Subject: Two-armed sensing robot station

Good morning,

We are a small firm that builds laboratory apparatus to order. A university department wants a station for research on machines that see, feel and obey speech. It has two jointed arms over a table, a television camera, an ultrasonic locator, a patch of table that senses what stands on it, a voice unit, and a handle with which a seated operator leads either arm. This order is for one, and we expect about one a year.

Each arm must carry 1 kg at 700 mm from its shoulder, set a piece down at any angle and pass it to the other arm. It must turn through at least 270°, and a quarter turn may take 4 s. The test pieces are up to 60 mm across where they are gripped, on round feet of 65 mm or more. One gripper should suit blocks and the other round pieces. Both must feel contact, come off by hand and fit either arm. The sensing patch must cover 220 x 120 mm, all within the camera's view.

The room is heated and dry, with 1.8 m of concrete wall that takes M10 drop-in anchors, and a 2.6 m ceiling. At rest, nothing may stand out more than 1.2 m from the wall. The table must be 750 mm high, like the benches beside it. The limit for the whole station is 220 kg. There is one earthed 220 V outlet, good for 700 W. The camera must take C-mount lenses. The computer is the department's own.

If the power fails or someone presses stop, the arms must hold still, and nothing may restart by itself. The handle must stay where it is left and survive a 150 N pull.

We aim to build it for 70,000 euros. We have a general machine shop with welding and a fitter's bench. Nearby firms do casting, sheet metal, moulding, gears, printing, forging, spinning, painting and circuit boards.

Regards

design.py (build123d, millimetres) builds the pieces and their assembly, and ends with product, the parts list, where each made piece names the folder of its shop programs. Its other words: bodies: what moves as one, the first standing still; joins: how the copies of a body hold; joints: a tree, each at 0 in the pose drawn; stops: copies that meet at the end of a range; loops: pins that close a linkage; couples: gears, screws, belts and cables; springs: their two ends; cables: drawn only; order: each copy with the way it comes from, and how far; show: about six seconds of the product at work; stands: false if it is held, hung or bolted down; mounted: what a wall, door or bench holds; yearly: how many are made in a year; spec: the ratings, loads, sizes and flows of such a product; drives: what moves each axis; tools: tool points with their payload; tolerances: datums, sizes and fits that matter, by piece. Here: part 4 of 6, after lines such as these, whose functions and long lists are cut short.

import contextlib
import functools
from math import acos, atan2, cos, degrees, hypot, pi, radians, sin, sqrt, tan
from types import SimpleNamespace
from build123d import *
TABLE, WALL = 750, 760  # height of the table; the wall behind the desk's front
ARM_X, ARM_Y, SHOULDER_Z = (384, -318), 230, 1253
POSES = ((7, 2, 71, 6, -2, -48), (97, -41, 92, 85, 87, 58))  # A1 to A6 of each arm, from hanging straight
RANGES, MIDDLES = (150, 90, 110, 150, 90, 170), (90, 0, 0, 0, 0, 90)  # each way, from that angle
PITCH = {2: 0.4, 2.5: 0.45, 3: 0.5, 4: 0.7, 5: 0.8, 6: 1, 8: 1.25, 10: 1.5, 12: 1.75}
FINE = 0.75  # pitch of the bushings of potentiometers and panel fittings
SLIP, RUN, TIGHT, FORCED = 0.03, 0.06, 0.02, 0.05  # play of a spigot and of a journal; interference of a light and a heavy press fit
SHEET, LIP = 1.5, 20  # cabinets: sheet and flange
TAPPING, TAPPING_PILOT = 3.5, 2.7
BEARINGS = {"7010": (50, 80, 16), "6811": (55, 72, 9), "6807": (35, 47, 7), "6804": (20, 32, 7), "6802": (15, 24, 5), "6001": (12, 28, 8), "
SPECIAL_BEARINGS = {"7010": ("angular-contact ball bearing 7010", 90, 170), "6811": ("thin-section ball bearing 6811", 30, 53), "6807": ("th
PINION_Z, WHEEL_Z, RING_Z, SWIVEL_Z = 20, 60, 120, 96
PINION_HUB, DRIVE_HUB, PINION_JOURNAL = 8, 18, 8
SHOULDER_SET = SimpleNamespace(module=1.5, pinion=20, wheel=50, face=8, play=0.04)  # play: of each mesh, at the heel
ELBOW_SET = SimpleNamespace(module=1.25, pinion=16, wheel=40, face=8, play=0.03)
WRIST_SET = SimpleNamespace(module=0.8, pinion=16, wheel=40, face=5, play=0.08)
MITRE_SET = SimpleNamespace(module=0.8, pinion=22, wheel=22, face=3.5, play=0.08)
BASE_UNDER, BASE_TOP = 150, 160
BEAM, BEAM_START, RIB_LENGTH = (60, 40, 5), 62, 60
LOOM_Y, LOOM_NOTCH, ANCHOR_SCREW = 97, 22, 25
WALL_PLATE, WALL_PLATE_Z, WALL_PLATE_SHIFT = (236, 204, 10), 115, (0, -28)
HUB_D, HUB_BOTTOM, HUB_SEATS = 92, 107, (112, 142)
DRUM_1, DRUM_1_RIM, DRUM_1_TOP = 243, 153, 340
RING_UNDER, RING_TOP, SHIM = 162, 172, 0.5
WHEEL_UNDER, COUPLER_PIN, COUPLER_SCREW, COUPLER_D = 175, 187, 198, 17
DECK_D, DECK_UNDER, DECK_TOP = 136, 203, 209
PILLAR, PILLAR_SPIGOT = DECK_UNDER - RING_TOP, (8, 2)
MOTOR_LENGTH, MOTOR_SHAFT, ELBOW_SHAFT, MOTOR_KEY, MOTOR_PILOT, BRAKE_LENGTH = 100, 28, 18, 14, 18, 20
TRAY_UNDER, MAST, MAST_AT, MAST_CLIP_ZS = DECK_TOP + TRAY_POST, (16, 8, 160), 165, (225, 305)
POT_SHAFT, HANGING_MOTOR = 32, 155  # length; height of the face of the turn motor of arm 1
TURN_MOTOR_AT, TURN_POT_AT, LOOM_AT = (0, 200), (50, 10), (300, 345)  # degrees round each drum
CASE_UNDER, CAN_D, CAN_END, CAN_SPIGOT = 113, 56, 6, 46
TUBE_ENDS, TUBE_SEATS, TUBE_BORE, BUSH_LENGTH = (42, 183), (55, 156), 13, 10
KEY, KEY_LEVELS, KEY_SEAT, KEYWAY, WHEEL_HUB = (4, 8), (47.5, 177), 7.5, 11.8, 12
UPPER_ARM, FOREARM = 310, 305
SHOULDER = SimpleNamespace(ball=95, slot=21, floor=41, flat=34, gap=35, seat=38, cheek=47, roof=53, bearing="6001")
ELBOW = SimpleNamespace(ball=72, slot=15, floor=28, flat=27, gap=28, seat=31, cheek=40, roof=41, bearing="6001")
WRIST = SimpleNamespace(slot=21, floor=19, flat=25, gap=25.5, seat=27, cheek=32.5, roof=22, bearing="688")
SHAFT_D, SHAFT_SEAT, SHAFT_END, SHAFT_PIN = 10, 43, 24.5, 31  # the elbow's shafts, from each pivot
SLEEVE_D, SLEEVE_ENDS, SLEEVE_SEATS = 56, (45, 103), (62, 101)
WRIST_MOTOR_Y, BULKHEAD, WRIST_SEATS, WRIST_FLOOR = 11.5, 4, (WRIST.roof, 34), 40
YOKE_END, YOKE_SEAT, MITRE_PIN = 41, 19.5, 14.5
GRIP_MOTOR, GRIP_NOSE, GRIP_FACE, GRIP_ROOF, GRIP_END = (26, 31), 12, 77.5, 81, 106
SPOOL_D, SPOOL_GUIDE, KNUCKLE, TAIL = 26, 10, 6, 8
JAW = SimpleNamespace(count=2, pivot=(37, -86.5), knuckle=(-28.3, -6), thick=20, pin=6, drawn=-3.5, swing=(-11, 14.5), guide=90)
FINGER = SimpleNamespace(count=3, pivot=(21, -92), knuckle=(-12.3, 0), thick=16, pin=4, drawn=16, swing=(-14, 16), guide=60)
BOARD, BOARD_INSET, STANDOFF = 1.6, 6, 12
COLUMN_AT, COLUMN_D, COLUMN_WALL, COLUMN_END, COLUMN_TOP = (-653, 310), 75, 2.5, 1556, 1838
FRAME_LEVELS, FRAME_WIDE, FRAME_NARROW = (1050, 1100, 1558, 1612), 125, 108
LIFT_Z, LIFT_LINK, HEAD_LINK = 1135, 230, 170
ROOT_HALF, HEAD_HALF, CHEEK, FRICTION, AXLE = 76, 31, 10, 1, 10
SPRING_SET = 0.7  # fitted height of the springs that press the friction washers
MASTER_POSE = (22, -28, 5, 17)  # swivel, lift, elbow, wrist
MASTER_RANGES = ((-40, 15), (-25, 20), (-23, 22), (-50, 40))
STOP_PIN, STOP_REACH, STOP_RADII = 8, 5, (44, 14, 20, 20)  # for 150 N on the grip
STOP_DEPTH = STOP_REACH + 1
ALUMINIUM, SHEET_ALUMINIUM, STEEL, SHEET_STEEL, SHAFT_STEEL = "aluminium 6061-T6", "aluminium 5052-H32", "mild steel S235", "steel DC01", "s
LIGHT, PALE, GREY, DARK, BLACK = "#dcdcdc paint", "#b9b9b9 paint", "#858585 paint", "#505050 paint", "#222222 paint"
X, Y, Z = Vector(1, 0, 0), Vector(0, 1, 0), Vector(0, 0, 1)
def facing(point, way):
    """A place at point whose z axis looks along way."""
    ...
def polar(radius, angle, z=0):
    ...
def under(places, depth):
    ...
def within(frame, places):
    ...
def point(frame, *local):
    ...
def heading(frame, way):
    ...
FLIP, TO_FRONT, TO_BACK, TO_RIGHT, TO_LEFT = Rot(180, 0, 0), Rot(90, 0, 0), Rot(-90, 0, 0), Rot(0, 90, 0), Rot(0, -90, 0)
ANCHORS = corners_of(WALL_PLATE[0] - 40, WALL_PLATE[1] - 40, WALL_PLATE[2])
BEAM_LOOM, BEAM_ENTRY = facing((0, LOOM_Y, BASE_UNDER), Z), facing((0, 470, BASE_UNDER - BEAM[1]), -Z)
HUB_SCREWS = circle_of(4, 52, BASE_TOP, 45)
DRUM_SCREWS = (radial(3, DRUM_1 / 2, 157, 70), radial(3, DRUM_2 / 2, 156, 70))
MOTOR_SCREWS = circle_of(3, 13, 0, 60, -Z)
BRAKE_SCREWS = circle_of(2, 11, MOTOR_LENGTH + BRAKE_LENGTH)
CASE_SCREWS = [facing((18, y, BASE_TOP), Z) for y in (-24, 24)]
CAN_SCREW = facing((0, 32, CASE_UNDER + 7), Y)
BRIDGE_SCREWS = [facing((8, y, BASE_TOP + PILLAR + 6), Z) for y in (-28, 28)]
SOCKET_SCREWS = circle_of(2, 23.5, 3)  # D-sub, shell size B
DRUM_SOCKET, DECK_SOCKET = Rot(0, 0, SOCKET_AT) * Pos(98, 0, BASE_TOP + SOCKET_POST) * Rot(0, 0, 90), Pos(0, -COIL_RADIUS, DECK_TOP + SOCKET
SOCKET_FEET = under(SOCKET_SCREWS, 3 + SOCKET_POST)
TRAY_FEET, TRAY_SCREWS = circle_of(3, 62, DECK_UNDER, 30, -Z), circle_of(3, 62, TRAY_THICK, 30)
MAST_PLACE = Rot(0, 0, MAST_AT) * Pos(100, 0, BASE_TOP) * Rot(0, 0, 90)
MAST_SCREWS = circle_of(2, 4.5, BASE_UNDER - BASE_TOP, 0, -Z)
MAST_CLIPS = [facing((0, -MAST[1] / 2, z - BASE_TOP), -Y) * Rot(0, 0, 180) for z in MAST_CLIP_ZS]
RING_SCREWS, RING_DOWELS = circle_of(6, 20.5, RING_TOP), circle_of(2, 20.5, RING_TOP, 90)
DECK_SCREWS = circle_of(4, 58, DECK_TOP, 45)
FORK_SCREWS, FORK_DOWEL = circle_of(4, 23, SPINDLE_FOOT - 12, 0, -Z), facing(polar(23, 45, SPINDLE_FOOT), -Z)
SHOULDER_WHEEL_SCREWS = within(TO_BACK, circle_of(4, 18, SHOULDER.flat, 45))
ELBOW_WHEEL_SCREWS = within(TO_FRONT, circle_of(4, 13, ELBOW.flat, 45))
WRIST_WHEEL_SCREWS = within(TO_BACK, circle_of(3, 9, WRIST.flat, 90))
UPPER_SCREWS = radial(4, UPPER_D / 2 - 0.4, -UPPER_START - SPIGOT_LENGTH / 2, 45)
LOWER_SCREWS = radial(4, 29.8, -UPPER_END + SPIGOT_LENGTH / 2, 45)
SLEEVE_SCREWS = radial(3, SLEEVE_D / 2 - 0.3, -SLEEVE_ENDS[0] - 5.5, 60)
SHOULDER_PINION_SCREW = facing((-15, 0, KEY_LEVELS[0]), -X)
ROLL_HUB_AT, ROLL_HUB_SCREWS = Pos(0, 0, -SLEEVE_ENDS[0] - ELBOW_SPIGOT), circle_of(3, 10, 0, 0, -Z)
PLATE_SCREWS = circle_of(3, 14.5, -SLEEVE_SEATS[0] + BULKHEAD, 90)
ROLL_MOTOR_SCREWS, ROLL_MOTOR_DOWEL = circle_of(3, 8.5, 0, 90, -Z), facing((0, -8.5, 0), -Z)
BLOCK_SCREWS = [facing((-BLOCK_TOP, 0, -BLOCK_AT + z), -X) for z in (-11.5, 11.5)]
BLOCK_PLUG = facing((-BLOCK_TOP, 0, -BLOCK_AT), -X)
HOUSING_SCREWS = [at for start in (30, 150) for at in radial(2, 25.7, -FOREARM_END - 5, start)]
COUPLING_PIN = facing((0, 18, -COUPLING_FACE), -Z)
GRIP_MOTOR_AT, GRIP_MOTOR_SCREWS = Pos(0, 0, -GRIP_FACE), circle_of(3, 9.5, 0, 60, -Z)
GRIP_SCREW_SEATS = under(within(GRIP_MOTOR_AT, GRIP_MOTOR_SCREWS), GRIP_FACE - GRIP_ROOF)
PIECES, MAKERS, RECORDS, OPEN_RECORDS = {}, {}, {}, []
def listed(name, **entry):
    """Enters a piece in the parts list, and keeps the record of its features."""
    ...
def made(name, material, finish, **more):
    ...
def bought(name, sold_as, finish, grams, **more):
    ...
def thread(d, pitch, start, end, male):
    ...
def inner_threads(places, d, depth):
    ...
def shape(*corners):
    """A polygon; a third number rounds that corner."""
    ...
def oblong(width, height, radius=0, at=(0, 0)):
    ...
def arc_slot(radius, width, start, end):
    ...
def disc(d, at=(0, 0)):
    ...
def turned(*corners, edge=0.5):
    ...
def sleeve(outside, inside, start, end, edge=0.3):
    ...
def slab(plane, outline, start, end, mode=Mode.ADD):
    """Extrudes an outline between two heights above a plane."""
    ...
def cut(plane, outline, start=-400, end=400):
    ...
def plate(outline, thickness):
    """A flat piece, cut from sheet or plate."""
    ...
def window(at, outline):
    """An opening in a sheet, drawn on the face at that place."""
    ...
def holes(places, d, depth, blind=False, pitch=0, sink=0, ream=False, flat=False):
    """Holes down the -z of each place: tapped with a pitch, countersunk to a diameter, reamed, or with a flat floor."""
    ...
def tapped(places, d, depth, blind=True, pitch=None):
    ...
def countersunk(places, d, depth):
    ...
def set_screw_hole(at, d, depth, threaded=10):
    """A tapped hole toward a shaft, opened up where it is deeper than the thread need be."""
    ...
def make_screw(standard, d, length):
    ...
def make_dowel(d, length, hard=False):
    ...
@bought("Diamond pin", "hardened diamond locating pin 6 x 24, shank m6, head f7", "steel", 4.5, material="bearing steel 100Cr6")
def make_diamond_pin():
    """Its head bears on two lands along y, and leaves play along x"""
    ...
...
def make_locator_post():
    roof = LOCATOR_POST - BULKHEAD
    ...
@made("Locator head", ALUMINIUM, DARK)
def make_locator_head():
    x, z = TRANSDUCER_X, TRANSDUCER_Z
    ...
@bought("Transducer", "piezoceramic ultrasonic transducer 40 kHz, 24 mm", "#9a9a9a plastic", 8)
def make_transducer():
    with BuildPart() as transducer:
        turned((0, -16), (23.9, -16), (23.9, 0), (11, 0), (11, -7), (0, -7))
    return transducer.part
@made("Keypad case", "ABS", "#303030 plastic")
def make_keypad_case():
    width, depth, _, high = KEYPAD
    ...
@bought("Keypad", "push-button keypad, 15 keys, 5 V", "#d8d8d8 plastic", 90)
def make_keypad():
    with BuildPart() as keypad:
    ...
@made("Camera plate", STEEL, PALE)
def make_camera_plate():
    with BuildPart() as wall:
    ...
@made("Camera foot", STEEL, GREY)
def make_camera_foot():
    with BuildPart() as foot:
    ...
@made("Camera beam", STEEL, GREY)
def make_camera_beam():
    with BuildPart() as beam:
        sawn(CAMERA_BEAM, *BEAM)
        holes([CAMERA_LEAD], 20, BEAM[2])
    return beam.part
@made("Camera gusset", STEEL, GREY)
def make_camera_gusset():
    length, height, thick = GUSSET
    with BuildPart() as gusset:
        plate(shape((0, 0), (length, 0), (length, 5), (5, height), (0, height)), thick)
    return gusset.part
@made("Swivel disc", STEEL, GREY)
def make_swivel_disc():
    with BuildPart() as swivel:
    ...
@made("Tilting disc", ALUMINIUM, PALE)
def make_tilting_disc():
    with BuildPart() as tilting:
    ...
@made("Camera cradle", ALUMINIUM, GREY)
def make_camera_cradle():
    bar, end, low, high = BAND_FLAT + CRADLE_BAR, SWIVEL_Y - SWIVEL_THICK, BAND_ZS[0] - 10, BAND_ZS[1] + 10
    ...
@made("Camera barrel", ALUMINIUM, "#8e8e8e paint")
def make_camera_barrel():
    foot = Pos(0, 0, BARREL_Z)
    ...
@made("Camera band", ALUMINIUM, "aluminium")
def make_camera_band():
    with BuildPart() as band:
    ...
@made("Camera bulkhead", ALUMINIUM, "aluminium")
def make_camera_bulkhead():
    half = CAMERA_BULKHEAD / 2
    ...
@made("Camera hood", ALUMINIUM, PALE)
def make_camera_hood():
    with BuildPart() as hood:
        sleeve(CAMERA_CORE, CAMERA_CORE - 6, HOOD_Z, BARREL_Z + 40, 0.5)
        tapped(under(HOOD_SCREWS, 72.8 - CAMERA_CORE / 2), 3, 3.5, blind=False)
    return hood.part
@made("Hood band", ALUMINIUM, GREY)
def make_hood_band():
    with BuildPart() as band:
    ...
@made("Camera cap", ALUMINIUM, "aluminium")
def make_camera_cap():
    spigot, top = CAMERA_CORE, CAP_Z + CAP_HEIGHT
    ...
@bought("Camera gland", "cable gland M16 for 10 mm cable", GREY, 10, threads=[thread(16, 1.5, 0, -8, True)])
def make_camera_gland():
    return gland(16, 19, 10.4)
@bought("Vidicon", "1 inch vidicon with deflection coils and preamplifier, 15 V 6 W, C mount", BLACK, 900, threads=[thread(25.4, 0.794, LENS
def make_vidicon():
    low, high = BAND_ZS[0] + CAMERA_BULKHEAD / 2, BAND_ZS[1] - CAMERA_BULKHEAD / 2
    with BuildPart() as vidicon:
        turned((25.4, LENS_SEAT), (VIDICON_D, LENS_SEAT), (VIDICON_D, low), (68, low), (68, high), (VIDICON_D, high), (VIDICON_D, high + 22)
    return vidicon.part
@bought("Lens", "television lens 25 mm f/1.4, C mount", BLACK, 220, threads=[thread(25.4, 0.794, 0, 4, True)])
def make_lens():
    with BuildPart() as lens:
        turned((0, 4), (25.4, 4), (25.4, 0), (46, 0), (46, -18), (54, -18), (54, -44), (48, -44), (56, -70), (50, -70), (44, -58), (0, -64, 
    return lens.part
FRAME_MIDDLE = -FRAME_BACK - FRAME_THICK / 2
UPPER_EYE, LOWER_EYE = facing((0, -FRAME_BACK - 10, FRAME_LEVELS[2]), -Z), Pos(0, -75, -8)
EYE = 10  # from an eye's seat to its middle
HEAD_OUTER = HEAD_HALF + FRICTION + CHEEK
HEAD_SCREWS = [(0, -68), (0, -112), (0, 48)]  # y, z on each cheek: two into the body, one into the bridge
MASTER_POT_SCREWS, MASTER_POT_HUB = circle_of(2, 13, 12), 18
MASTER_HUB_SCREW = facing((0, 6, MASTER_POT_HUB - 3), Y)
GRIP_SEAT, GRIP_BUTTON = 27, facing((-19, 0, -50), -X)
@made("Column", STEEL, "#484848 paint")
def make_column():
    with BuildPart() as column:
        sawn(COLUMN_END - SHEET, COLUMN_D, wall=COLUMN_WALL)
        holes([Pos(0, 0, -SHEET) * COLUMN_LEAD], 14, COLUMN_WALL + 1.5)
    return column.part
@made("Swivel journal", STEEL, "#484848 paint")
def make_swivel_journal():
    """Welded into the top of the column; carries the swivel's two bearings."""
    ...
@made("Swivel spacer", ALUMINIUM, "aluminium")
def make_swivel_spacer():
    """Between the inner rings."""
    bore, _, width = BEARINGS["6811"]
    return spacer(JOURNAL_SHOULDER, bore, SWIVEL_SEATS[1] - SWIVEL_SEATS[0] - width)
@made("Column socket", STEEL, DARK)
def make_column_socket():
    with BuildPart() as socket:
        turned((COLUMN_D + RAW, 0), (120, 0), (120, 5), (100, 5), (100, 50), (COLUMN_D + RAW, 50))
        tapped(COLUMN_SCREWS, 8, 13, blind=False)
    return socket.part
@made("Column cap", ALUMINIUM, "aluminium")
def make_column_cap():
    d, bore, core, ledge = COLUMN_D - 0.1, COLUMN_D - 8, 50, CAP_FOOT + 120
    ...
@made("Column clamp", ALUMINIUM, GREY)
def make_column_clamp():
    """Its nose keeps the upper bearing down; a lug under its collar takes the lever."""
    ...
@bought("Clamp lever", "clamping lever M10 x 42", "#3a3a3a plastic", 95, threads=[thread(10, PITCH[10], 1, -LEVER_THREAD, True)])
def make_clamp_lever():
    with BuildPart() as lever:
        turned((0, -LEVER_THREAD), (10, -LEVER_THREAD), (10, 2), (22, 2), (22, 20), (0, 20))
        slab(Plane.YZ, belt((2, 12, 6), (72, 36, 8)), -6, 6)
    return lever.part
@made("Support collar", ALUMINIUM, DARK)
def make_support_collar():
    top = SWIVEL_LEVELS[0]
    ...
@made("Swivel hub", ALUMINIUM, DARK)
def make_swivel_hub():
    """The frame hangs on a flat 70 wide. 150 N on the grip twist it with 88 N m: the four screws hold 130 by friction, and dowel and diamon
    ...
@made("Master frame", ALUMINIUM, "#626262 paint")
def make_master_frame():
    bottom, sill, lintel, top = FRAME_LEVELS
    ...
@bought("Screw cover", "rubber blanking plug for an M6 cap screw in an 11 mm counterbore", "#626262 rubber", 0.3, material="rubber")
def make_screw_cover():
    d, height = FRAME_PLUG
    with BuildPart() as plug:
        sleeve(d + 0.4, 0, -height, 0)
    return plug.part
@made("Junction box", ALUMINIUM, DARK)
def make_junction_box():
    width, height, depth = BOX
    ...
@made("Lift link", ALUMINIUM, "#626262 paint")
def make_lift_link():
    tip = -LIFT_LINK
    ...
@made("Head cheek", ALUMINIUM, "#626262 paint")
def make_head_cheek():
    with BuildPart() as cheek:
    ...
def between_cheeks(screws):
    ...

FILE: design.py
@made("Head body", ALUMINIUM, GREY)
def make_head_body():
    half = HEAD_HALF + FRICTION
    with BuildPart() as body:
        slab(Plane.YZ, shape((22, -130, 3), (22, -50, 3), (-27, -50, 3), (-27, -62, 2), (-16, -62, 5.2), (-16, -78, 5.2), (-27, -78, 2), (-27, -86, 2), (-22, -91, 5.2), (-32, -108, 25), (-22, -130, 3)), -half, half)
        between_cheeks(HEAD_SCREWS[:2])
    return body.part


@made("Head bridge", ALUMINIUM, DARK)
def make_head_bridge():
    half, z = HEAD_HALF + FRICTION, HEAD_SCREWS[2][1]
    with BuildPart() as bridge:
        slab(Plane.XY, oblong(2 * half, 26), z - 10, z + 10)
        between_cheeks(HEAD_SCREWS[2:])
        tapped([Pos(0, 0, z + 10)], 10, 20, blind=False)
    return bridge.part


@made("Head weight", STEEL, DARK, threads=[thread(10, PITCH[10], -3, -17, True)])
def make_head_weight():
    with BuildPart() as weight:
        turned((0, -17), (10, -17), (10, -3), (7.6, -3), (7.6, 0), (46, 0), (60, 12), (60, 62), (0, 68, 80))
    return weight.part


@made("Grip barrel", ALUMINIUM, GREY)
def make_grip_barrel():
    """Turned about z, which lies along the wrist's axle."""
    ends = sorted(180 - MASTER_POSE[3] - angle for angle in MASTER_RANGES[3])
    with BuildPart() as barrel:
        sleeve(62, AXLE + SLIP, -HEAD_HALF, HEAD_HALF, 0.5)
        cut(Plane.XY, oblong(10, 60, at=(GRIP_SEAT + 5, 0)))
        cut(Plane.XY, arc_slot(STOP_RADII[3], STOP_PIN + 0.2, *ends), -HEAD_HALF, STOP_DEPTH - HEAD_HALF)
        tapped([facing((GRIP_SEAT, 0, 0), X)], 10, 15, pitch=1)
        set_screw_hole(facing((0, 31, 0), Y), 5, 27)
    return barrel.part


@made("Master grip", ALUMINIUM, DARK, threads=[thread(10, 1, 3 - GRIP_SEAT, 13.5 - GRIP_SEAT, True)])
def make_master_grip():
    seat = -GRIP_SEAT
    with BuildPart() as grip:
        turned((0, seat + 13.5), (10, seat + 13.5), (10, seat + 3), (8.4, seat + 3), (8.4, seat), (44, seat), (44, seat - 26), (35, seat - 96), (0, seat - 100, 45))
        cut(Plane.YZ, oblong(30, 24, at=(0, GRIP_BUTTON.position.Z)), -25, GRIP_BUTTON.position.X)
        tapped([GRIP_BUTTON], 10, 14, pitch=FINE)
        holes(under([GRIP_BUTTON], 15), 4, 27)
    return grip.part


def axle_threads(outer):
    return [thread(AXLE, PITCH[AXLE], outer - 1, outer + 16, True)]


def axle(outer):
    """From bright bar, h9, which keeps its size."""
    with BuildPart() as part:
        turned((0, -outer - MASTER_POT_HUB), (6 - SLIP, -outer - MASTER_POT_HUB), (6 - SLIP, 0.5 - outer), (AXLE, 0.5 - outer), (AXLE, outer - 4), (7.6, outer - 4), (7.6, outer - 1), (AXLE, outer - 1), (AXLE, outer + 16), (0, outer + 16))
    return part.part


@made("Lift axle", SHAFT_STEEL, "steel", threads=axle_threads(FRAME_NARROW))
def make_lift_axle():
    return axle(FRAME_NARROW)


@made("Head axle", SHAFT_STEEL, "steel", threads=axle_threads(HEAD_OUTER))
def make_head_axle():
    return axle(HEAD_OUTER)


@made("Friction washer", "cork", "#7d6242 cork")
def make_friction_washer():
    with BuildPart() as washer:
        plate(disc(36), FRICTION)
        window(Pos(0, 0, FRICTION), disc(24))
    return washer.part


def plain_washer(bore, outside, thickness=0.5):
    with BuildPart() as washer:
        sleeve(outside, bore, 0, thickness, 0)
    return washer.part


@bought("Disc spring", "disc spring DIN 2093 C20, 20 x 10.2 x 0.5, 1.15 high when free", "blackened steel", 0.9, material="spring steel")
def make_disc_spring():
    """At lift and elbow. As set, it presses with 250 N, and cork and washer hold 2.3 N m, against an unbalance of 2 at most: 10 N at the grip."""
    with BuildPart() as spring:
        turned((10.2, SPRING_SET - 0.5), (19, 0), (20, 0), (20, 0.5), (11.2, SPRING_SET), (10.2, SPRING_SET), edge=0)
    return spring.part


@bought("Wave spring", "wave spring washer 20 x 10.5 x 0.2, 1.6 high when free, 50 N at 0.7", "blackened steel", 0.4, material="spring steel")
def make_wave_spring():
    """At the wrist, where the cork then holds 0.4 N m: 5 N at the grip."""
    return plain_washer(10.5, 20, SPRING_SET)


@listed("Washer M10", bought="ISO7089 M10")
def make_washer_m10():
    return plain_washer(10.5, 20, 2)


@listed("Washer M8", bought="ISO7089 M8")
def make_washer_m8():
    return plain_washer(8.4, 16, 1.6)


@listed("Wave washer M8", bought="DIN137 M8")
def make_wave_washer_m8():
    return plain_washer(8.4, 16)


@listed("Friction nut", bought="ISO7040 M10")
def make_friction_nut():
    with BuildPart() as nut:
        add(hexagon_nut(10, 16, 8.4))
        turned((10, 8.4), (15, 8.4), (15, 10.3), (12.8, 11.4), (10, 11.4), edge=0)
    return nut.part


MASTER_POT = "hollow-shaft potentiometer 10 k, 34 mm, 6 mm bore with set screw"


@bought("Master pot", MASTER_POT, "#404040 plastic", 18)
def make_master_pot():
    with BuildPart() as pot:
        sleeve(34, 12.1, 0, 12, 0.5)
        countersunk(MASTER_POT_SCREWS, 3, 12)
    return pot.part


@bought("Master pot rotor", MASTER_POT, "brass", 12, threads=inner_threads([MASTER_HUB_SCREW], 3, 3))
def make_master_pot_rotor():
    with BuildPart() as rotor:
        sleeve(12, 6, 0.3, MASTER_POT_HUB, 0)
        tapped([MASTER_HUB_SCREW], 3, 4, blind=False)
    return rotor.part


@bought("Spring eye", "eye screw M5 x 10", "zinc steel", 6, threads=[thread(5, PITCH[5], 0, -10, True)])
def make_spring_eye():
    with BuildPart() as eye:
        turned((0, -10), (5, -10), (5, 0), (9, 0), (9, 3), (0, 4.5, 12))
        add(Solid.make_torus(5.5, 1.5, Plane.YZ).moved(Pos(0, 0, EYE)))
    return eye.part


COLUMN_PLACE = Pos(*COLUMN_AT)
SWIVEL_PLACE = COLUMN_PLACE * Rot(0, 0, MASTER_POSE[0])
LIFT_PIVOT = SWIVEL_PLACE * Pos(0, FRAME_MIDDLE, LIFT_Z)
LIFT_PLACE = LIFT_PIVOT * Rot(MASTER_POSE[1], 0, 0)
HEAD_PLACE = LIFT_PLACE * Pos(0, -LIFT_LINK) * Rot(MASTER_POSE[2], 0, 0)
WRIST_PIVOT = HEAD_PLACE * Pos(0, 0, -HEAD_LINK)
GRIP_PLACE = WRIST_PIVOT * Rot(MASTER_POSE[3], 0, 0)
SPRING_ENDS = (point(LIFT_PLACE * LOWER_EYE, 0, 0, EYE), point(SWIVEL_PLACE * UPPER_EYE, 0, 0, EYE))
SPRING_HOOK, SPRING_D, SPRING_WIRE = 8, 20, 2.4
SPRING_LENGTH = round((SPRING_ENDS[1] - SPRING_ENDS[0]).length - 2 * SPRING_HOOK, 1)


@made("Balance spring", "spring steel", "steel")
def make_balance_spring():
    with BuildPart() as spring:
        sleeve(SPRING_D, SPRING_D - 2 * SPRING_WIRE, 0, SPRING_LENGTH, 0)
    return spring.part


# ======== Assembly: every copy is entered in the order in which it is fitted. Screws and set screws in the arms and the master go in with thread lock.

PLACES, BODIES, JOINS, STEPS = {}, {"ground": []}, [], [[]]
JOINTS, COUPLES, LOOPS, STOPS, DRIVES, TOOLS, CABLES, MOUNTED = [], [], [], [], [], [], [], []


def entered(name, at, body):
    PLACES.setdefault(name, []).append(at)
    BODIES.setdefault(body, []).append(copy := f"{name}-{len(PLACES[name])}")
    return copy


def step(copies, way, travel):
    STEPS[-1].append({"put": copies, "from": [round(c, 6) for c in way], "travel": travel} if STEPS[-1] else {"put": copies})


def put(name, at, body="ground", way=Z, travel=40, **joins):
    """One copy, which comes from way (in its own axes); joins: kind=copy or copies."""
    copy = entered(name, at, body)
    step([copy], heading(at, way), travel)
    JOINS.extend([copy, other, kind] for kind, others in joins.items() for other in ([others] if isinstance(others, str) else others))
    return copy


def by_way_of(*moves):
    """The last step's way out, where it is more than one straight move."""
    STEPS[-1][-1] = {"put": STEPS[-1][-1]["put"], "path": [[round(c, 3) for c in move] for move in moves]}


def put_unit(fixed, at, body, moving, moving_at, moving_body, way=Z, travel=40):
    """The two parts of a bought unit."""
    copies = [entered(fixed, at, body), entered(moving, moving_at, moving_body)]
    step(copies, heading(at, way), travel)
    return copies

def put_bearing(number, at, inner_body, outer_body, way, travel, shaft=None, seat=None):
    for ring in ("inner", "outer"):
        stock = {"bought": f"BEARING {number}"}
        if number in SPECIAL_BEARINGS:
            sold_as, *grams = SPECIAL_BEARINGS[number]
            stock = {"bought": f"{sold_as}, shielded", "finish": "steel", "material": "bearing steel 100Cr6", "grams": grams[ring == "outer"]}
        PIECES[f"Bearing {number} {ring}"], MAKERS[f"Bearing {number} {ring}"] = stock, functools.partial(make_bearing_ring, number, ring == "outer")
    rings = put_unit(f"Bearing {number} inner", at, inner_body, f"Bearing {number} outer", at, outer_body, way, travel)
    JOINS.extend([ring, other, "press"] for ring, other in zip(rings, (shaft, seat)) if other)
    return rings


def press(*pairs):
    JOINS.extend([*pair, "press"] for pair in pairs)


SCREW_NAMES = {"ISO4762": "Cap screw M", "ISO10642": "Flat screw M", "ISO7380": "Button screw M", "ISO7045": "Pan screw M", "ISO4026": "Set screw M", "TAPPING": "Tapping screw "}
CAP, FLAT, BUTTON, PAN, SET = list(SCREW_NAMES)[:5]


def screws(standard, d, length, places, body="ground", travel=None):
    name = f"{SCREW_NAMES[standard]}{d}x{length}"
    PIECES[name], MAKERS[name] = {"bought": f"{standard} {'M' * (standard != 'TAPPING')}{d}x{length}"}, functools.partial(make_screw, standard, d, length)
    copies = [entered(name, at, body) for at in places]
    ways = [tuple(round(c, 6) for c in heading(at, Z)) for at in places]
    for way in dict.fromkeys(ways):
        step([copy for copy, other in zip(copies, ways) if other == way], way, travel or length + 3)
    return copies


def tapping(places, length=9.5):
    return screws("TAPPING", TAPPING, length, places)


def set_screw(d, length, hole, tip, body, travel=None):
    """In the hole at that place, with its tip so deep."""
    return screws(SET, d, length, under([hole], tip - length), body, travel or tip + 3)


def dowel(d, length, at, body, *tight, way=Z, travel=None, hard=False):
    """Up from that place, pressed into the copies named."""
    name = f"{'Hard dowel' if hard else 'Dowel'} {d}x{length}"
    stock = {"bought": f"hardened dowel pin ISO 8734 {d} m6 x {length}", "finish": "steel", "material": "bearing steel 100Cr6", "grams": round(0.0062 * d * d * length, 1)}
    PIECES[name], MAKERS[name] = stock if hard else {"bought": f"ISO2338 {d}x{length}"}, functools.partial(make_dowel, d, length, hard)
    return put(name, at, body, way, travel or length + 3, press=tight)


def grommet(at, sheet, size, wall, bore, body="ground"):
    """In a round hole of that diameter, or an oval one of that width and height."""
    width, height = size if isinstance(size, tuple) else (size, size)
    hole = f"{width} x {height}" if width > height else f"{width}"
    name = f"Grommet {hole.replace(' ', '')}x{wall}"
    PIECES[name] = {"bought": f"rubber grommet for a {hole} mm hole in a {wall} mm wall", "finish": "black rubber", "material": "rubber", "grams": round(width / 8, 1)}
    MAKERS[name] = functools.partial(make_grommet, width, height, wall, bore)
    put(name, at, body, travel=wall + 5, snap=sheet)


def cable_sleeve(at, wall, hole, bore, length=10, body="ground"):
    name = f"Cable sleeve {hole}x{length}"
    PIECES[name] = {"bought": f"rubber cable sleeve {hole} x {bore} x {length + 2}", "finish": "black rubber", "material": "rubber", "grams": 2}
    MAKERS[name] = functools.partial(make_cable_sleeve, hole, bore, length)
    put(name, at, body, travel=length + 3, press=wall)


def swing(arm, axis):
    """The range of an arm's axis, counted from the pose as drawn."""
    return [MIDDLES[axis] + way * RANGES[axis] - POSES[arm][axis] for way in (-1, 1)]


@contextlib.contextmanager
def aside(name, way, travel):
    """What is entered inside is built on the bench first."""
    STEPS.append([])
    yield
    steps = STEPS.pop()
    STEPS[-1].append({"group": name, "steps": steps})
    first = not any("put" in s for s in STEPS[-1])
    STEPS[-1].append({"put": [f"@{name}"]} if first else {"put": [f"@{name}"], "from": [round(c, 6) for c in way], "travel": travel})


def joint(name, on, moves, frame, axis=Z, kind="hinge", **more):
    JOINTS.append({"name": name, "type": kind, "on": on, "moves": moves, "at": list(frame.position), "axis": list(heading(frame, axis)), **more})


def geared(name, on, frame, axis, drive, ratio, follower, driver):
    """A shaft, named as its body, that a pair of gears turns."""
    joint(name, on, name, frame, axis)
    COUPLES.append({"follows": name, "drive": drive, "ratio": ratio, "between": [follower, driver]})


def cable(d, *through, finish="#3a3a3a rubber"):
    """through: (body, frame, point, point, ...), with the points in that frame."""
    CABLES.append({"d": d, "finish": finish, "through": [[body, [round(c, 1) for c in point(frame, *spot)]] for body, frame, *spots in through for spot in spots]})


def angle_of(frame):
    way = heading(frame, X)
    return degrees(atan2(way.Y, way.X))


def spur_mesh(wheel, teeth, centre):
    """The place of a pinion at centre, in mesh with an upright wheel, its x axis looking away from it."""
    away = degrees(atan2(centre.Y - wheel.position.Y, centre.X - wheel.position.X))
    pitch = 360 / PINION_Z
    return Pos(centre) * Rot(0, 0, away + ((away - angle_of(wheel)) * teeth / PINION_Z) % pitch - pitch / 2)


def bevel_mesh(gear, teeth, other, axis):
    """The place of the gear with other teeth that meshes with this one about the same apex; axis points to its back."""
    back, tooth = heading(gear, Z), heading(gear, X)
    phase = degrees(atan2(axis.cross(tooth).dot(back), axis.dot(tooth)))
    pitch = 360 / other
    return Location(Plane(gear.position, back, axis)) * Rot(0, 0, 90 + (pitch / 2 - phase * teeth / other - 90 + pitch / 2) % pitch - pitch / 2)


def frames_of(arm):
    a1, a2, a3, a4, a5, a6 = POSES[arm]
    f = SimpleNamespace(base=Pos(ARM_X[arm], ARM_Y, SHOULDER_Z))
    f.turret = f.base * Rot(0, 0, a1)
    f.upper = f.turret * Rot(0, a2, 0)
    f.elbow_fork = f.upper * Pos(0, 0, -UPPER_ARM)
    f.elbow = f.elbow_fork * Rot(0, a3, 0)
    f.forearm = f.elbow * Rot(0, 0, a4)
    f.housing = f.forearm * Pos(0, 0, -FOREARM)
    f.hand = f.housing * Rot(0, a5, 0)
    f.gripper = f.hand * Rot(0, 0, a6)

    # Tooth phases, from each link's own wheel back to the motor
    f.tube = bevel_mesh(f.upper * TO_BACK, SHOULDER_SET.wheel, SHOULDER_SET.pinion, Z)
    f.lower_pinion = bevel_mesh(f.elbow * TO_FRONT, ELBOW_SET.wheel, ELBOW_SET.pinion, heading(f.upper, Z))
    f.arm_shaft = f.lower_pinion * Pos(0, 0, UPPER_ARM)
    f.idler = bevel_mesh(f.arm_shaft * FLIP, ELBOW_SET.pinion, ELBOW_SET.wheel, heading(f.upper, Y))
    f.nested = bevel_mesh(f.idler, ELBOW_SET.wheel, ELBOW_SET.pinion, Z)
    f.bend_wheel = f.hand * Pos(0, WRIST_MOTOR_Y) * TO_BACK
    f.idler_mitre = bevel_mesh(f.gripper * FLIP, MITRE_SET.wheel, MITRE_SET.pinion, heading(f.hand, -Y))
    f.twist_wheel = f.idler_mitre * Pos(0, 0, WRIST_MOTOR_Y)
    f.wrist_pinions = [bevel_mesh(wheel, WRIST_SET.wheel, WRIST_SET.pinion, heading(f.housing, Z)) for wheel in (f.bend_wheel, f.twist_wheel)]
    return f


def level_with(frame, other):
    """Turned about z as frame is, at the place of other."""
    return Pos(other.position) * Rot(0, 0, angle_of(frame))


def put_drum_motor(kind, at, shaft_at, body, shaft_body):
    copies = put_unit(f"{kind} motor", at, body, f"{kind} motor shaft", shaft_at, shaft_body)
    put("Brake", at * Pos(0, 0, MOTOR_LENGTH), body)
    screws(FLAT, 3, 25, within(at, BRAKE_SCREWS), body)
    return copies


def pinion_screw(at, body):
    """On the flat of a potentiometer's shaft."""
    set_screw(4, 6, at * PINION_SCREW, 6.5, body)


def put_keyed_pinion(name, at, body, way):
    pinion = put(name, at, body, way)
    set_screw(4, 4, at * KEYED_PINION_SCREW, 9 - SHAFT_D / 2, body)
    return pinion


def put_socket(at, body):
    for foot in within(at, SOCKET_FEET):
        put("Socket post", foot, body, travel=10)
    put("Loom socket", at, body)
    screws(PAN, 3, 8, within(at, SOCKET_SCREWS), body)


def put_pivot(spec, size, pin, frame, inner, outer, member, fork):
    """Pin, spacers, bearings and caps of a bending joint. At the elbow a potentiometer takes the place of one cap.
    The pin is pressed in from the wheel's side, against a tubular anvil that reaches the plain flat through the fork's empty bearing seat.
    Both bearings follow while the pin's ends are still open to the anvil."""
    hinge = put(pin, frame * TO_BACK, inner, -Z if spec is ELBOW else Z, 2 * spec.cheek + 5, press=member)
    width = BEARINGS[spec.bearing][2]
    back, front = frame * TO_BACK, frame * TO_FRONT
    for side in (back, front):
        put(f"{size} spacer", side * Pos(0, 0, spec.flat), inner, Z, 16)
        put_bearing(spec.bearing, side * Pos(0, 0, spec.seat), inner, outer, Z, 12, hinge, fork)
    for side in (back, front):
        if spec is ELBOW and side is back:
            at = frame * ELBOW_POT_AT
            put_unit("Elbow pot", at, outer, "Elbow pot rotor", at, inner, Z, 6)
            screws(FLAT, 5, 20, [at * Pos(0, 0, ELBOW_POT_HEIGHT)], inner)
            screws(PAN, 2.5, 8, [at * ELBOW_POT_SCREW], outer)
        else:
            put(f"{size} cap", side * Pos(0, 0, spec.seat + width), inner, Z, 6)
            screws(FLAT, *((5, 16) if size == "Pivot" else (4, 12)), [side * Pos(0, 0, spec.seat + width + CAP_HEIGHTS[size])], inner)
    return hinge


def build_bracket(arm, f):
    wall_at = f.base * Pos(WALL_PLATE_SHIFT[arm], WALL - ARM_Y, WALL_PLATE_Z) * TO_FRONT
    with aside(f"bracket {arm + 1}", -Y, 30):
        wall = put("Wall plate", wall_at)
        beam = put("Bracket beam", f.base * BEAM_AT, way=-Z, weld=wall)
        for side in (1, -1):
            put("Bracket rib", f.base * facing((side * BEAM[0] / 2, BEAM_END - BEAM[1] / 2, BEAM_AT.position.Z), X * side) * Rot(0, 0, 90), weld=[wall, beam])
        grommet(f.base * BEAM_ENTRY, beam, 20, BEAM[2], 16)
        cable_sleeve(f.base * BEAM_LOOM, beam, 20, 16, BEAM[2])
    MOUNTED.extend([wall, *screws(FLAT, 10, ANCHOR_SCREW, within(wall_at, ANCHORS))])  # 15 deep into M10 drop-in anchors, which stay with the wall


def build_drum(arm, f):
    """A1, and the drives of A2 and A3 on the turret."""
    n = arm + 1
    turret, tube, nested, turn_motor = f"turret {n}", f"torque tube {n}", f"nested shaft {n}", f"turn motor {n}"
    base = put(f"Base plate {n}", f.base)
    for at, *size in ((ARM_LOOMS[arm], 14, 9), (POT_LEADS[arm], 8, 5)):
        cable_sleeve(f.base * at, base, *size)
    put("Loom mast", f.base * MAST_PLACE)
    screws(FLAT, 3, 20, within(f.base * MAST_PLACE, MAST_SCREWS))
    for at in within(f.base * MAST_PLACE, MAST_CLIPS):
        put("Mast clip", at, travel=5)
        screws(PAN, 3, 8, [at * CLIP_SCREW])
    hub = put("Bearing hub", f.base, way=-Z)
    screws(FLAT, 5, 16, within(f.base, HUB_SCREWS))
    # No force passes the balls: the lower bearing goes on the spindle by its inner ring and into the hub by its outer one; the upper one is pressed on both rings, with the spindle's foot and the hub on the anvil
    lower, upper = (f.base * Pos(0, 0, z) for z in HUB_SEATS)
    with aside(f"spindle {n}", -Z, 70):
        spindle = put("Spindle", f.turret, turret)
        put_bearing("7010", lower, turret, "ground", Z, 60, spindle, hub)
    put_bearing("7010", upper, turret, "ground", Z, 30, spindle, hub)
    put("Felt ring", f.base * Pos(0, 0, HUB_BOTTOM + 0.5), way=-Z, glue=hub)

    mount_at, outboard = f.base * round_drum(TURN_MOTOR_AT[arm], 0), Pos(0, 0, -PINION_JOURNAL)
    motor_at = mount_at * Pos(0, 0, BRIDGE_SCREWS[0].position.Z if arm else HANGING_MOTOR)
    pot_at = f.base * round_drum(TURN_POT_AT[arm], BASE_UNDER)
    drive_at, reader_at = (spur_mesh(f.turret, RING_Z, Vector(at.position.X, at.position.Y, SHOULDER_Z + RING_UNDER + 1)) for at in (motor_at, pot_at))
    if arm:
        put("Breather", f.base * BREATHER, travel=10)
        put_bearing("6802", drive_at * outboard, turn_motor, "ground", Z, 10, seat=base)
    else:
        with aside(turn_motor, -Z, 40):
            motor = put_drum_motor("Turn", motor_at * FLIP, level_with(drive_at, motor_at) * FLIP, "ground", turn_motor)
        screws(FLAT, 3, 12, under(within(motor_at * FLIP, MOTOR_SCREWS), HANGING_MOTOR - BASE_TOP))
        put("Gear case", mount_at, way=-Z, travel=135)
        screws(FLAT, 5, 20, within(mount_at, CASE_SCREWS))
        put("Motor can", mount_at, way=-Z, travel=110)
        set_screw(4, 8, mount_at * CAN_SCREW, 32 - (CAN_SPIGOT - SLIP) / 2, "ground")
        pinion = put_keyed_pinion("Turn pinion", drive_at, turn_motor, Z)
    pins = [dowel(4, 12, at * Pos(0, 0, -12.5), turret, spindle, hard=True) for at in within(f.turret, RING_DOWELS)]
    put("Preload shim", f.turret * Pos(0, 0, HUB_SEATS[1] + BEARINGS["7010"][2]), turret)
    ring = put("Ring gear", f.turret, turret, press=pins)
    screws(FLAT, 4, 12, within(f.turret, RING_SCREWS), turret)
    if arm:
        for at in within(mount_at, under(BRIDGE_SCREWS, PILLAR + 6)):
            put("Deck pillar", at)
        with aside(turn_motor, Z, 45):
            motor = put_drum_motor("Turn", motor_at, level_with(drive_at, motor_at), "ground", turn_motor)
            put("Motor bridge", mount_at, way=-Z)
            screws(FLAT, 3, 12, under(within(motor_at, MOTOR_SCREWS), -6))
            pinion = put_keyed_pinion("Drive pinion", drive_at, turn_motor, -Z)
        screws(CAP, 5, 50, within(mount_at, BRIDGE_SCREWS))
    put_unit("Potentiometer", pot_at * FLIP, "ground", "Potentiometer shaft", level_with(reader_at, pot_at) * FLIP, f"turn pot {n}")
    reader = put("Pot pinion", reader_at, f"turn pot {n}")
    pinion_screw(reader_at, f"turn pot {n}")
    joint(f"turn {n}", "ground", turret, f.base, range=swing(arm, 0))
    geared(turn_motor, "ground", drive_at, Z, f"turn {n}", -RING_Z / PINION_Z, pinion, ring)
    geared(f"turn pot {n}", "ground", reader_at, Z, f"turn {n}", -RING_Z / PINION_Z, reader, ring)
    DRIVES.append({"joint": f"turn {n}", "by": motor, "rated": 15, "peak": 27, "speed": 30, "brake": True})

    lifter, reader = f"shoulder motor {n}", f"shoulder pot {n}"
    lifter_at, reader_at = (spur_mesh(f.tube, WHEEL_Z, point(f.turret * at, 0, 0, WHEEL_UNDER - DECK_TOP)) for at in (SHOULDER_MOTOR_AT, SHOULDER_POT_AT))
    put_bearing("6802", lifter_at * outboard, lifter, turret, Z, 10, seat=ring)
    with aside(tube, -Z, 100):
        quill = put("Torque tube", f.tube, tube)
        put_bearing("6804", f.base * Pos(0, 0, TUBE_SEATS[0]), tube, turret, -Z, 35, quill)
        put("Tube spacer", f.turret, turret, travel=130)
        put_bearing("6804", f.base * Pos(0, 0, TUBE_SEATS[1]), tube, turret, Z, 35, quill)
        for z in KEY_LEVELS:
            put("Key", f.tube * Pos(0, 0, z), tube, X, 8, press=quill)
    dowel(3, 10, f.turret * FORK_DOWEL * Pos(0, 0, -5), turret, spindle)
    f.fork = put("Shoulder fork", f.turret, turret, -Z, 60)
    screws(FLAT, 4, 20, within(f.turret, FORK_SCREWS), turret)
    # Pinion and wheel are each pressed against the tube's other end, so that no force passes through the bearings
    f.shoulder_pinion = put("Shoulder pinion", f.tube, tube, -Z, 80, press=quill)
    set_screw(4, 5, f.tube * SHOULDER_PINION_SCREW, 5, tube)
    wheel = put("Tube wheel", f.tube * Pos(0, 0, WHEEL_UNDER), tube, press=quill)
    # The hubs close the tube's bore by 0.01; both bushes follow them, and one sizing mandrel is drawn through the pair before the shaft goes in
    put("Shaft bush", f.tube * Pos(0, 0, TUBE_ENDS[0]), tube, -Z, 80, press=quill)
    put("Shaft bush", f.tube * Pos(0, 0, TUBE_ENDS[1] - BUSH_LENGTH), tube, press=quill)
    with aside(nested, -Z, 230):
        shaft = put("Nested shaft", f.nested, nested)
        f.nested_pinion = put("Elbow pinion", f.nested, nested, -Z, press=shaft)
        dowel(3, 14, f.nested * facing((-7, 0, SHAFT_PIN), X), nested, shaft, f.nested_pinion, hard=True)
    coupler_at = f.nested * Rot(0, 0, -90)
    coupler = put("Shaft coupler", coupler_at, nested)
    dowel(3, 16, f.nested * facing((-8, 0, COUPLER_PIN), X), nested, shaft, coupler, hard=True)

    for at in within(f.turret, under(DECK_SCREWS, DECK_TOP - RING_TOP)):
        put("Deck pillar", at, turret)
    f.motors = {}
    with aside(f"deck {n}", Z, 45):
        put("Gear deck", f.turret, turret)
        for at in within(f.turret, under(TRAY_FEET, DECK_TOP - DECK_UNDER)):
            put("Tray post", at * FLIP, turret)
        screws(FLAT, 3, 12, within(f.turret, TRAY_FEET), turret)
        for kind, at, driven_at, body in (("Shoulder", f.turret * SHOULDER_MOTOR_AT, lifter_at, lifter), ("Elbow", f.turret * ELBOW_MOTOR_AT, coupler_at, nested)):
            f.motors[kind] = put_drum_motor(kind, at, level_with(driven_at, at), turret, body)
            screws(FLAT, 3, 12, under(within(at, MOTOR_SCREWS), DECK_UNDER - DECK_TOP), turret)
        geared(lifter, turret, lifter_at, Z, tube, -WHEEL_Z / PINION_Z, put_keyed_pinion("Drive pinion", lifter_at, lifter, -Z), wheel)
        put_unit("Potentiometer", f.turret * SHOULDER_POT_AT, turret, "Potentiometer shaft", level_with(reader_at, f.turret * SHOULDER_POT_AT), reader)
        geared(reader, turret, reader_at, Z, tube, -WHEEL_Z / PINION_Z, put("Pot pinion", reader_at, reader, -Z), wheel)
        pinion_screw(reader_at, reader)
    screws(CAP, 5, 45, within(f.turret, DECK_SCREWS), turret)
    set_screw(4, 4, coupler_at * COUPLER_HOLE, (COUPLER_D - SHAFT_D) / 2, nested)
    put_socket(f.turret * DECK_SOCKET, turret)
    put_socket(f.base * DRUM_SOCKET, "ground")


def build_upper_arm(arm, f):
    """A2, and the shafts that carry A3 through it."""
    n = arm + 1
    turret, upper, shaft, idler = f"turret {n}", f"upper arm {n}", f"arm shaft {n}", f"idler {n}"
    with aside(upper, -Z, 110):
        ball = put("Shoulder ball", f.upper, upper)
        top = put_bearing("6001", f.upper * Pos(0, 0, -SHAFT_SEAT) * FLIP, shaft, upper, Z, 45, seat=ball)
        rod = put("Arm shaft", f.arm_shaft, shaft, -Z, 70, press=top[0])
        tube = put("Upper arm tube", f.upper * LOOM_SIDES[arm], upper, -Z, 240)
        cable_sleeve(f.upper * LOOM_SIDES[arm] * ARM_ENTRY, tube, 14, 9, 5, upper)
        screws(FLAT, 4, 8, within(f.upper, UPPER_SCREWS), upper)
        with aside(f"elbow fork {n}", heading(f.upper, -Z), 90):
            f.elbow_cheeks = put("Elbow fork", f.elbow_fork, upper)
            cable_sleeve(f.elbow_fork * ELBOW_EXIT, f.elbow_cheeks, 14, 9, body=upper)
            put_bearing("6001", f.elbow_fork * Pos(0, 0, SHAFT_SEAT), shaft, upper, Z, 60, rod, f.elbow_cheeks)
        screws(FLAT, 4, 10, within(f.upper, LOWER_SCREWS), upper)
        pinions = []
        for at in (f.arm_shaft * FLIP, f.lower_pinion):
            pinions.append(put("Elbow pinion", at, shaft, -Z, 95, press=rod))
            dowel(3, 14, at * facing((-7, 0, SHAFT_PIN), X), shaft, rod, pinions[-1], travel=45, hard=True)
        with aside(f"shoulder gears {n}", heading(f.upper, Z), 90):
            loose = put("Idler wheel", f.idler, idler)
            put("Idler bush", f.idler, idler, press=loose)
            put("Idler shim", f.upper * TO_BACK * Pos(0, 0, IDLER_BUSH[1] + 0.02), upper)
            wheel = put("Shoulder wheel", f.upper * TO_BACK, upper)
            put("Shoulder shim", f.upper * TO_BACK * Pos(0, 0, SHOULDER_BACK), upper)
        screws(FLAT, 5, 20, within(f.upper, SHOULDER_WHEEL_SCREWS), upper)
        put("Idler spacer", f.upper * Pos(0, -SHOULDER.slot) * TO_BACK, upper, -Y, 70)
    put_pivot(SHOULDER, "Pivot", "Shoulder pin", f.turret, upper, turret, ball, f.fork)
    clip_at = f.turret * LOOM_SIDES[arm] * FORK_CLIP
    put("Loom clip", clip_at, turret, travel=5)
    screws(PAN, 3, 8, [clip_at * CLIP_SCREW], turret)
    f.elbow_pinion, ratio = pinions[1], ELBOW_SET.wheel / ELBOW_SET.pinion
    # Arm 1 would meet its motor can 15 degrees before the end of the lift: within 45 degrees of the can, the controller ends the lift 20 degrees early. One range is listed for all turns
    joint(f"shoulder {n}", turret, upper, f.turret, Y, range=swing(arm, 1))
    geared(f"torque tube {n}", turret, f.turret, Z, f"shoulder {n}", -SHOULDER_SET.wheel / SHOULDER_SET.pinion, f.shoulder_pinion, wheel)
    geared(idler, upper, f.upper, Y, shaft, 1 / ratio, loose, pinions[0])
    geared(f"nested shaft {n}", f"torque tube {n}", f.turret, Z, idler, -ratio, f.nested_pinion, loose)
    # Idler and elbow wheel lie on opposite sides, so the elbow motor sets the forearm's angle to the vertical, and takes 10 of the shoulder's 24 N m
    DRIVES.append({"joint": f"shoulder {n}", "by": f.motors["Shoulder"], "rated": 30, "peak": 45, "speed": 30, "brake": True})
    DRIVES.append({"joint": f"elbow {n}", "by": f.motors["Elbow"], "rated": 13, "peak": 20, "speed": 40, "brake": True, "with": f"shoulder {n}"})


def build_forearm(arm, f):
    """A3, A4 and the motors of the wrist."""
    n = arm + 1
    upper, elbow, forearm, shafts = f"upper arm {n}", f"elbow {n}", f"forearm {n}", (f"bend motor {n}", f"twist motor {n}")
    down = heading(f.elbow, -Z)
    with aside(forearm, heading(f.upper, -Z), 85):
        ball = put("Elbow ball", f.elbow, elbow)
        put("Elbow shim", f.elbow * TO_FRONT * Pos(0, 0, ELBOW_BACK), elbow, Y, 70)
        wheel = put("Elbow wheel", f.elbow * TO_FRONT, elbow, Y, 70)
        screws(FLAT, 4, 16, within(f.elbow, ELBOW_WHEEL_SCREWS), elbow)
        put("Roll hub", f.elbow * ROLL_HUB_AT, elbow, -Z)
        screws(FLAT, 3, 12, within(f.elbow * ROLL_HUB_AT, ROLL_HUB_SCREWS), elbow)
        with aside(f"roll unit {n}", down, 30):
            tube = put("Forearm tube", f.forearm, forearm)
            front = put_bearing("6807", f.elbow * Pos(0, 0, -SLEEVE_SEATS[1]), forearm, elbow, Z, 45, tube)
            put("Roll spacer", f.forearm * Pos(0, 0, BEARINGS["6807"][2] - SLEEVE_SEATS[1]), forearm)
            roll = put("Roll sleeve", f.elbow, elbow, Z, 50, press=front[1])
            put_bearing("6807", f.elbow * Pos(0, 0, -SLEEVE_SEATS[0]) * FLIP, forearm, elbow, -Z, 30, tube, roll)
            with aside(f"roll motor {n}", -down, 110):
                motor = put_unit("Roll motor", f.forearm * ROLL_MOTOR_AT, forearm, "Roll motor shaft", f.elbow * ROLL_MOTOR_AT, elbow)
                carrier = put("Roll plate", f.forearm, forearm)
                dowel(3, 8, f.forearm * ROLL_MOTOR_AT * ROLL_MOTOR_DOWEL * Pos(0, 0, -4.2), forearm, carrier, hard=True)
                screws(FLAT, 3, 10, under(within(f.forearm * ROLL_MOTOR_AT, ROLL_MOTOR_SCREWS), -BULKHEAD), forearm)
            screws(FLAT, 3, 10, within(f.forearm, PLATE_SCREWS), forearm)
        screws(FLAT, 3, 10, within(f.elbow, SLEEVE_SCREWS), elbow)
        put("Loom block", f.forearm, forearm, -X)
        screws(FLAT, 3, 30, within(f.forearm, BLOCK_SCREWS), forearm)
        put("Forearm plug", f.forearm * BLOCK_PLUG, forearm, travel=10)
        with aside(f"wrist housing {n}", down, 30):
            f.wrist_cheeks, f.wrist_gears = put("Wrist housing", f.housing, forearm), []
            for at, shaft, spacer_body in zip(f.wrist_pinions, shafts, (shafts[0], f"twist share {n}")):
                near, _ = put_bearing("6800", at * Pos(0, 0, WRIST_SEATS[0]), shaft, forearm, -Z, 70, seat=f.wrist_cheeks)
                put("Pinion spacer", at * Pos(0, 0, WRIST_SEATS[0] + BEARINGS["6800"][2] + 0.05), spacer_body, travel=80)
                far, _ = put_bearing("6800", at * Pos(0, 0, WRIST_SEATS[1]), shaft, forearm, Z, 70, seat=f.wrist_cheeks)
                f.wrist_gears.append(put("Wrist pinion", at, shaft, -Z, 65, press=[near, far]))
            with aside(f"wrist motors {n}", -down, 80):
                put("Wrist plate", f.housing, forearm)
                f.wrist_motors = [put_unit("Wrist motor", f.housing * place, forearm, "Wrist motor shaft", at * Pos(0, 0, place.position.Z), shaft) for place, at, shaft in zip(WRIST_MOTORS_AT, f.wrist_pinions, shafts)]
                screws(FLAT, 2, 8, within(f.housing, WRIST_MOTOR_SCREWS), forearm)
            screws(FLAT, 3, 10, within(f.housing, WRIST_PLATE_SCREWS), forearm, 70)
            put("Gripper plug", f.housing * HAND_LEAD, forearm, travel=10)
        screws(FLAT, 3, 6, within(f.forearm, HOUSING_SCREWS), forearm)
    put_pivot(ELBOW, "Pivot", "Elbow pin", f.elbow_fork, elbow, upper, ball, f.elbow_cheeks)
    joint(elbow, upper, elbow, f.elbow_fork, Y, range=swing(arm, 2))
    joint(f"roll {n}", elbow, forearm, f.elbow, Z, range=swing(arm, 3))
    geared(f"arm shaft {n}", upper, f.upper, Z, elbow, ELBOW_SET.wheel / ELBOW_SET.pinion, f.elbow_pinion, wheel)
    DRIVES.append({"joint": f"roll {n}", "by": motor, "rated": 3, "peak": 3.8, "speed": 60, "brake": True})


def build_hand(arm, f):
    """A5 and A6."""
    n = arm + 1
    forearm, hand, gripper, idler = f"forearm {n}", f"hand {n}", f"gripper {n}", f"wrist idler {n}"
    with aside(hand, heading(f.housing, -Z), 50):
        yoke = put("Hand yoke", f.hand, hand)
        rings = [put_bearing("688", at, gripper, hand, -Z, travel, seat=yoke) for at, travel in ((f.hand * Pos(0, 0, -YOKE_SEAT) * FLIP, 45), (f.hand * Pos(0, 0, -YOKE_END), 10))]
        with aside(f"flange {n}", heading(f.hand, -Z), 40):
            flange = put("Tool flange", f.gripper, gripper)
            put("Coupling ring", f.gripper, gripper, Z, 60)
            dowel(2, 6, f.gripper * COUPLING_PIN * Pos(0, 0, -3.5), gripper, flange)
        press(*((pair[0], flange) for pair in rings))
        mitre = put("Flange mitre", f.gripper * FLIP, gripper, -Z)
        dowel(2, 12, f.gripper * facing((-6, 0, -MITRE_PIN), X), gripper, flange, mitre)
        by_way_of(heading(f.gripper, X) * 16, heading(f.hand, Z) * 35)
        with aside(f"wrist gears {n}", heading(f.hand, Z), 40):
            loose = put("Idler mitre", f.idler_mitre, idler)
            twist = put("Twist wheel", f.twist_wheel, idler, press=loose)
            put("Mitre spacer", f.hand * Pos(0, -MITRE_FACE) * TO_BACK, hand)
            wheel = put("Bend wheel", f.bend_wheel, hand)
        screws(FLAT, 3, 8, within(f.hand, WRIST_WHEEL_SCREWS), hand)
    put_pivot(WRIST, "Wrist", "Wrist pin", f.housing, hand, forearm, yoke, f.wrist_cheeks)
    ratio = WRIST_SET.wheel / WRIST_SET.pinion
    joint(f"bend {n}", forearm, hand, f.housing, Y, range=swing(arm, 4))
    joint(f"twist {n}", hand, gripper, f.hand, Z, range=swing(arm, 5))
    geared(f"bend motor {n}", forearm, f.wrist_pinions[0], Z, f"bend {n}", -ratio, f.wrist_gears[0], wheel)
    geared(idler, hand, f.hand, -Y, f"twist {n}", 1, loose, mitre)
    # The twist drive passes the bend, and the controller corrects for that, as it does at the elbow
    share = f"twist share {n}"
    geared(share, forearm, f.wrist_pinions[1], Z, f"bend {n}", ratio, f.wrist_gears[1], twist)
    geared(f"twist motor {n}", share, f.wrist_pinions[1], Z, idler, -ratio, f.wrist_gears[1], twist)
    DRIVES.append({"joint": f"bend {n}", "by": f.wrist_motors[0], "rated": 3, "peak": 4, "speed": 60, "brake": True})
    DRIVES.append({"joint": f"twist {n}", "by": f.wrist_motors[1], "rated": 1.5, "peak": 3, "speed": 60, "brake": True, "with": f"bend {n}"})


def build_gripper(arm, f):
    n, grip, kind = arm + 1, (JAW, FINGER)[arm], ("Jaw", "Finger")[arm]
    gripper, spool, screw = f"gripper {n}", f"spool {n}", f"grip screw {n}"
    height = lambda swing: point(jaw_pivots(grip)[0] * Rot(0, -swing, 0), grip.knuckle[0], 0, grip.knuckle[1]).Z
    spool_at = f.gripper * Pos(0, 0, height(grip.drawn))
    with aside(gripper, heading(f.gripper, -Z), 15):
        body = put(f"{kind} body", f.gripper, gripper)
        cable_sleeve(f.gripper * GRIP_LEAD, body, 6, 4, body=gripper)
        dowel(2.5, 28, f.gripper * facing(polar(SPOOL_GUIDE, grip.guide, -GRIP_FACE), -Z), gripper, body, hard=True)
        mount = f.gripper * Rot(0, 0, grip.guide)
        motor = put_unit("Grip motor", mount * GRIP_MOTOR_AT, gripper, "Grip screw", mount * GRIP_MOTOR_AT, screw, Z, 60)
        screws(FLAT, 2.5, 8, within(mount, GRIP_SCREW_SEATS), gripper, 40)
        nut = put("Grip spool", spool_at * Rot(0, 0, grip.guide), spool, -Z)
        for k, pivot in enumerate(within(f.gripper, jaw_pivots(grip))):
            name, at, ears = f"{kind.lower()} {k + 1}", pivot * Rot(0, -grip.drawn, 0), (JAW_EARS, FINGER_EARS)[arm]
            jaw = put(kind, at, name, polar(1, 0).rotate(Axis.Y, grip.drawn), 55)
            dowel(grip.pin, 2 * ears, pivot * Pos(0, -ears) * TO_BACK, gripper, body)
            put(f"{kind} sensor", at * (finger_pad() if arm else JAW_TIP * FLIP), name, Z if arm else -Z, 12, glue=jaw)
            joint(name, gripper, name, pivot, -Y)
            LOOPS.append({"between": [spool, name], "type": "slot", "at": list(point(at, grip.knuckle[0], 0, grip.knuckle[1])), "axis": list(heading(pivot, Y)), "along": list(heading(pivot, X))})
    joint(f"grip {n}", gripper, spool, spool_at, Z, "slide", range=sorted(round(height(swing) - height(grip.drawn), 2) for swing in grip.swing))
    geared(screw, gripper, spool_at, Z, f"grip {n}", -360 / PITCH[5], motor[1], nut)
    # 400 rpm and 0.27 N m at the screw, of which 400 N take 0.21: the jaws shut in 2.3 s with 69 N each, the fingers in 1.2 s with 16 N. The screw locks itself
    DRIVES.append({"joint": f"grip {n}", "by": motor, "rated": 400, "peak": 500, "speed": 5.3, "brake": False})
    TOOLS.append({"on": body, "at": list(point(f.gripper, 0, 0, (-165, -185)[arm])), "payload_kg": 1})


def close_drum(arm, f):
    tray_at, turret = f.turret * Pos(0, 0, TRAY_UNDER), f"turret {arm + 1}"
    put("Loom tray", tray_at, turret)
    screws(FLAT, 3, 10, within(tray_at, TRAY_SCREWS), turret)
    if arm:
        with aside("drum 2", Z, 200):
            put("Tapered drum", f.base)
            put("Drum knob", f.base * DRUM_KNOB)
            screws(BUTTON, 5, 10, [f.base * DRUM_KNOB * Pos(0, 0, -SHEET - 0.1) * FLIP])
            by_way_of(heading(f.base * DRUM_KNOB, -Z) * 40, Z * -120)
    else:
        with aside("drum 1", Z, 190):
            wall = put("Drum wall", f.base)
            put("Drum lid", f.base * Pos(0, 0, DRUM_1_TOP), weld=wall)
    screws(BUTTON, 3, 8, within(f.base, DRUM_SCREWS[arm]))


def put_board(name, wall_at, size, wall, facing_wall):
    """Standoffs clinched in a sheet whose outer face is at wall_at, and the board on them."""
    for at in within(wall_at, board_holes(size, 0, -Z)):
        put("Standoff", at, way=-Z, travel=STANDOFF + 3, press=wall)
    at = wall_at * Pos(0, 0, -STANDOFF) * (Pos(0, 0, -BOARD) if facing_wall else FLIP)
    put(name, at, way=-Z if facing_wall else Z, travel=15)
    screws(PAN, 3, 8, within(at, board_holes(size, 0, -Z) if facing_wall else board_holes(size, BOARD)), travel=22)
    return at


def weld_case(case, fronts, upper, lower, shelf=None):
    floor = put(lower, case.lower)
    trays = [put(name, at, way=-Z, weld=floor) for name, at in fronts]
    top = put(upper, case.upper, way=X, weld=trays)
    return floor, top, trays[0], put(shelf, case.shelf, way=-Y, travel=case.depth, weld=[floor, top]) if shelf else None


def put_earth_stud(at, sheet, thick=SHEET, *further):
    """Clinched from the sheet's far side; the leads' lugs go between washer and nut, and are left out"""
    put("Earth stud", at * Pos(0, 0, -thick), way=-Z, travel=15, press=sheet)
    if further:
        by_way_of(heading(at, -Z) * 15, *further)
    put("Serrated washer", at, travel=15)
    put("Earth nut", at * Pos(0, 0, 0.5), travel=15)


def put_door_knob(case):
    put("Door knob", case.door * DOOR_KNOB * Pos(0, 0, -SHEET) * FLIP)
    screws(BUTTON, 5, 10, [case.door * DOOR_KNOB])


def screw_case(case):
    for at in case.screws:
        tapping([at])
        by_way_of(heading(at, Z) * 12, Y * 70)
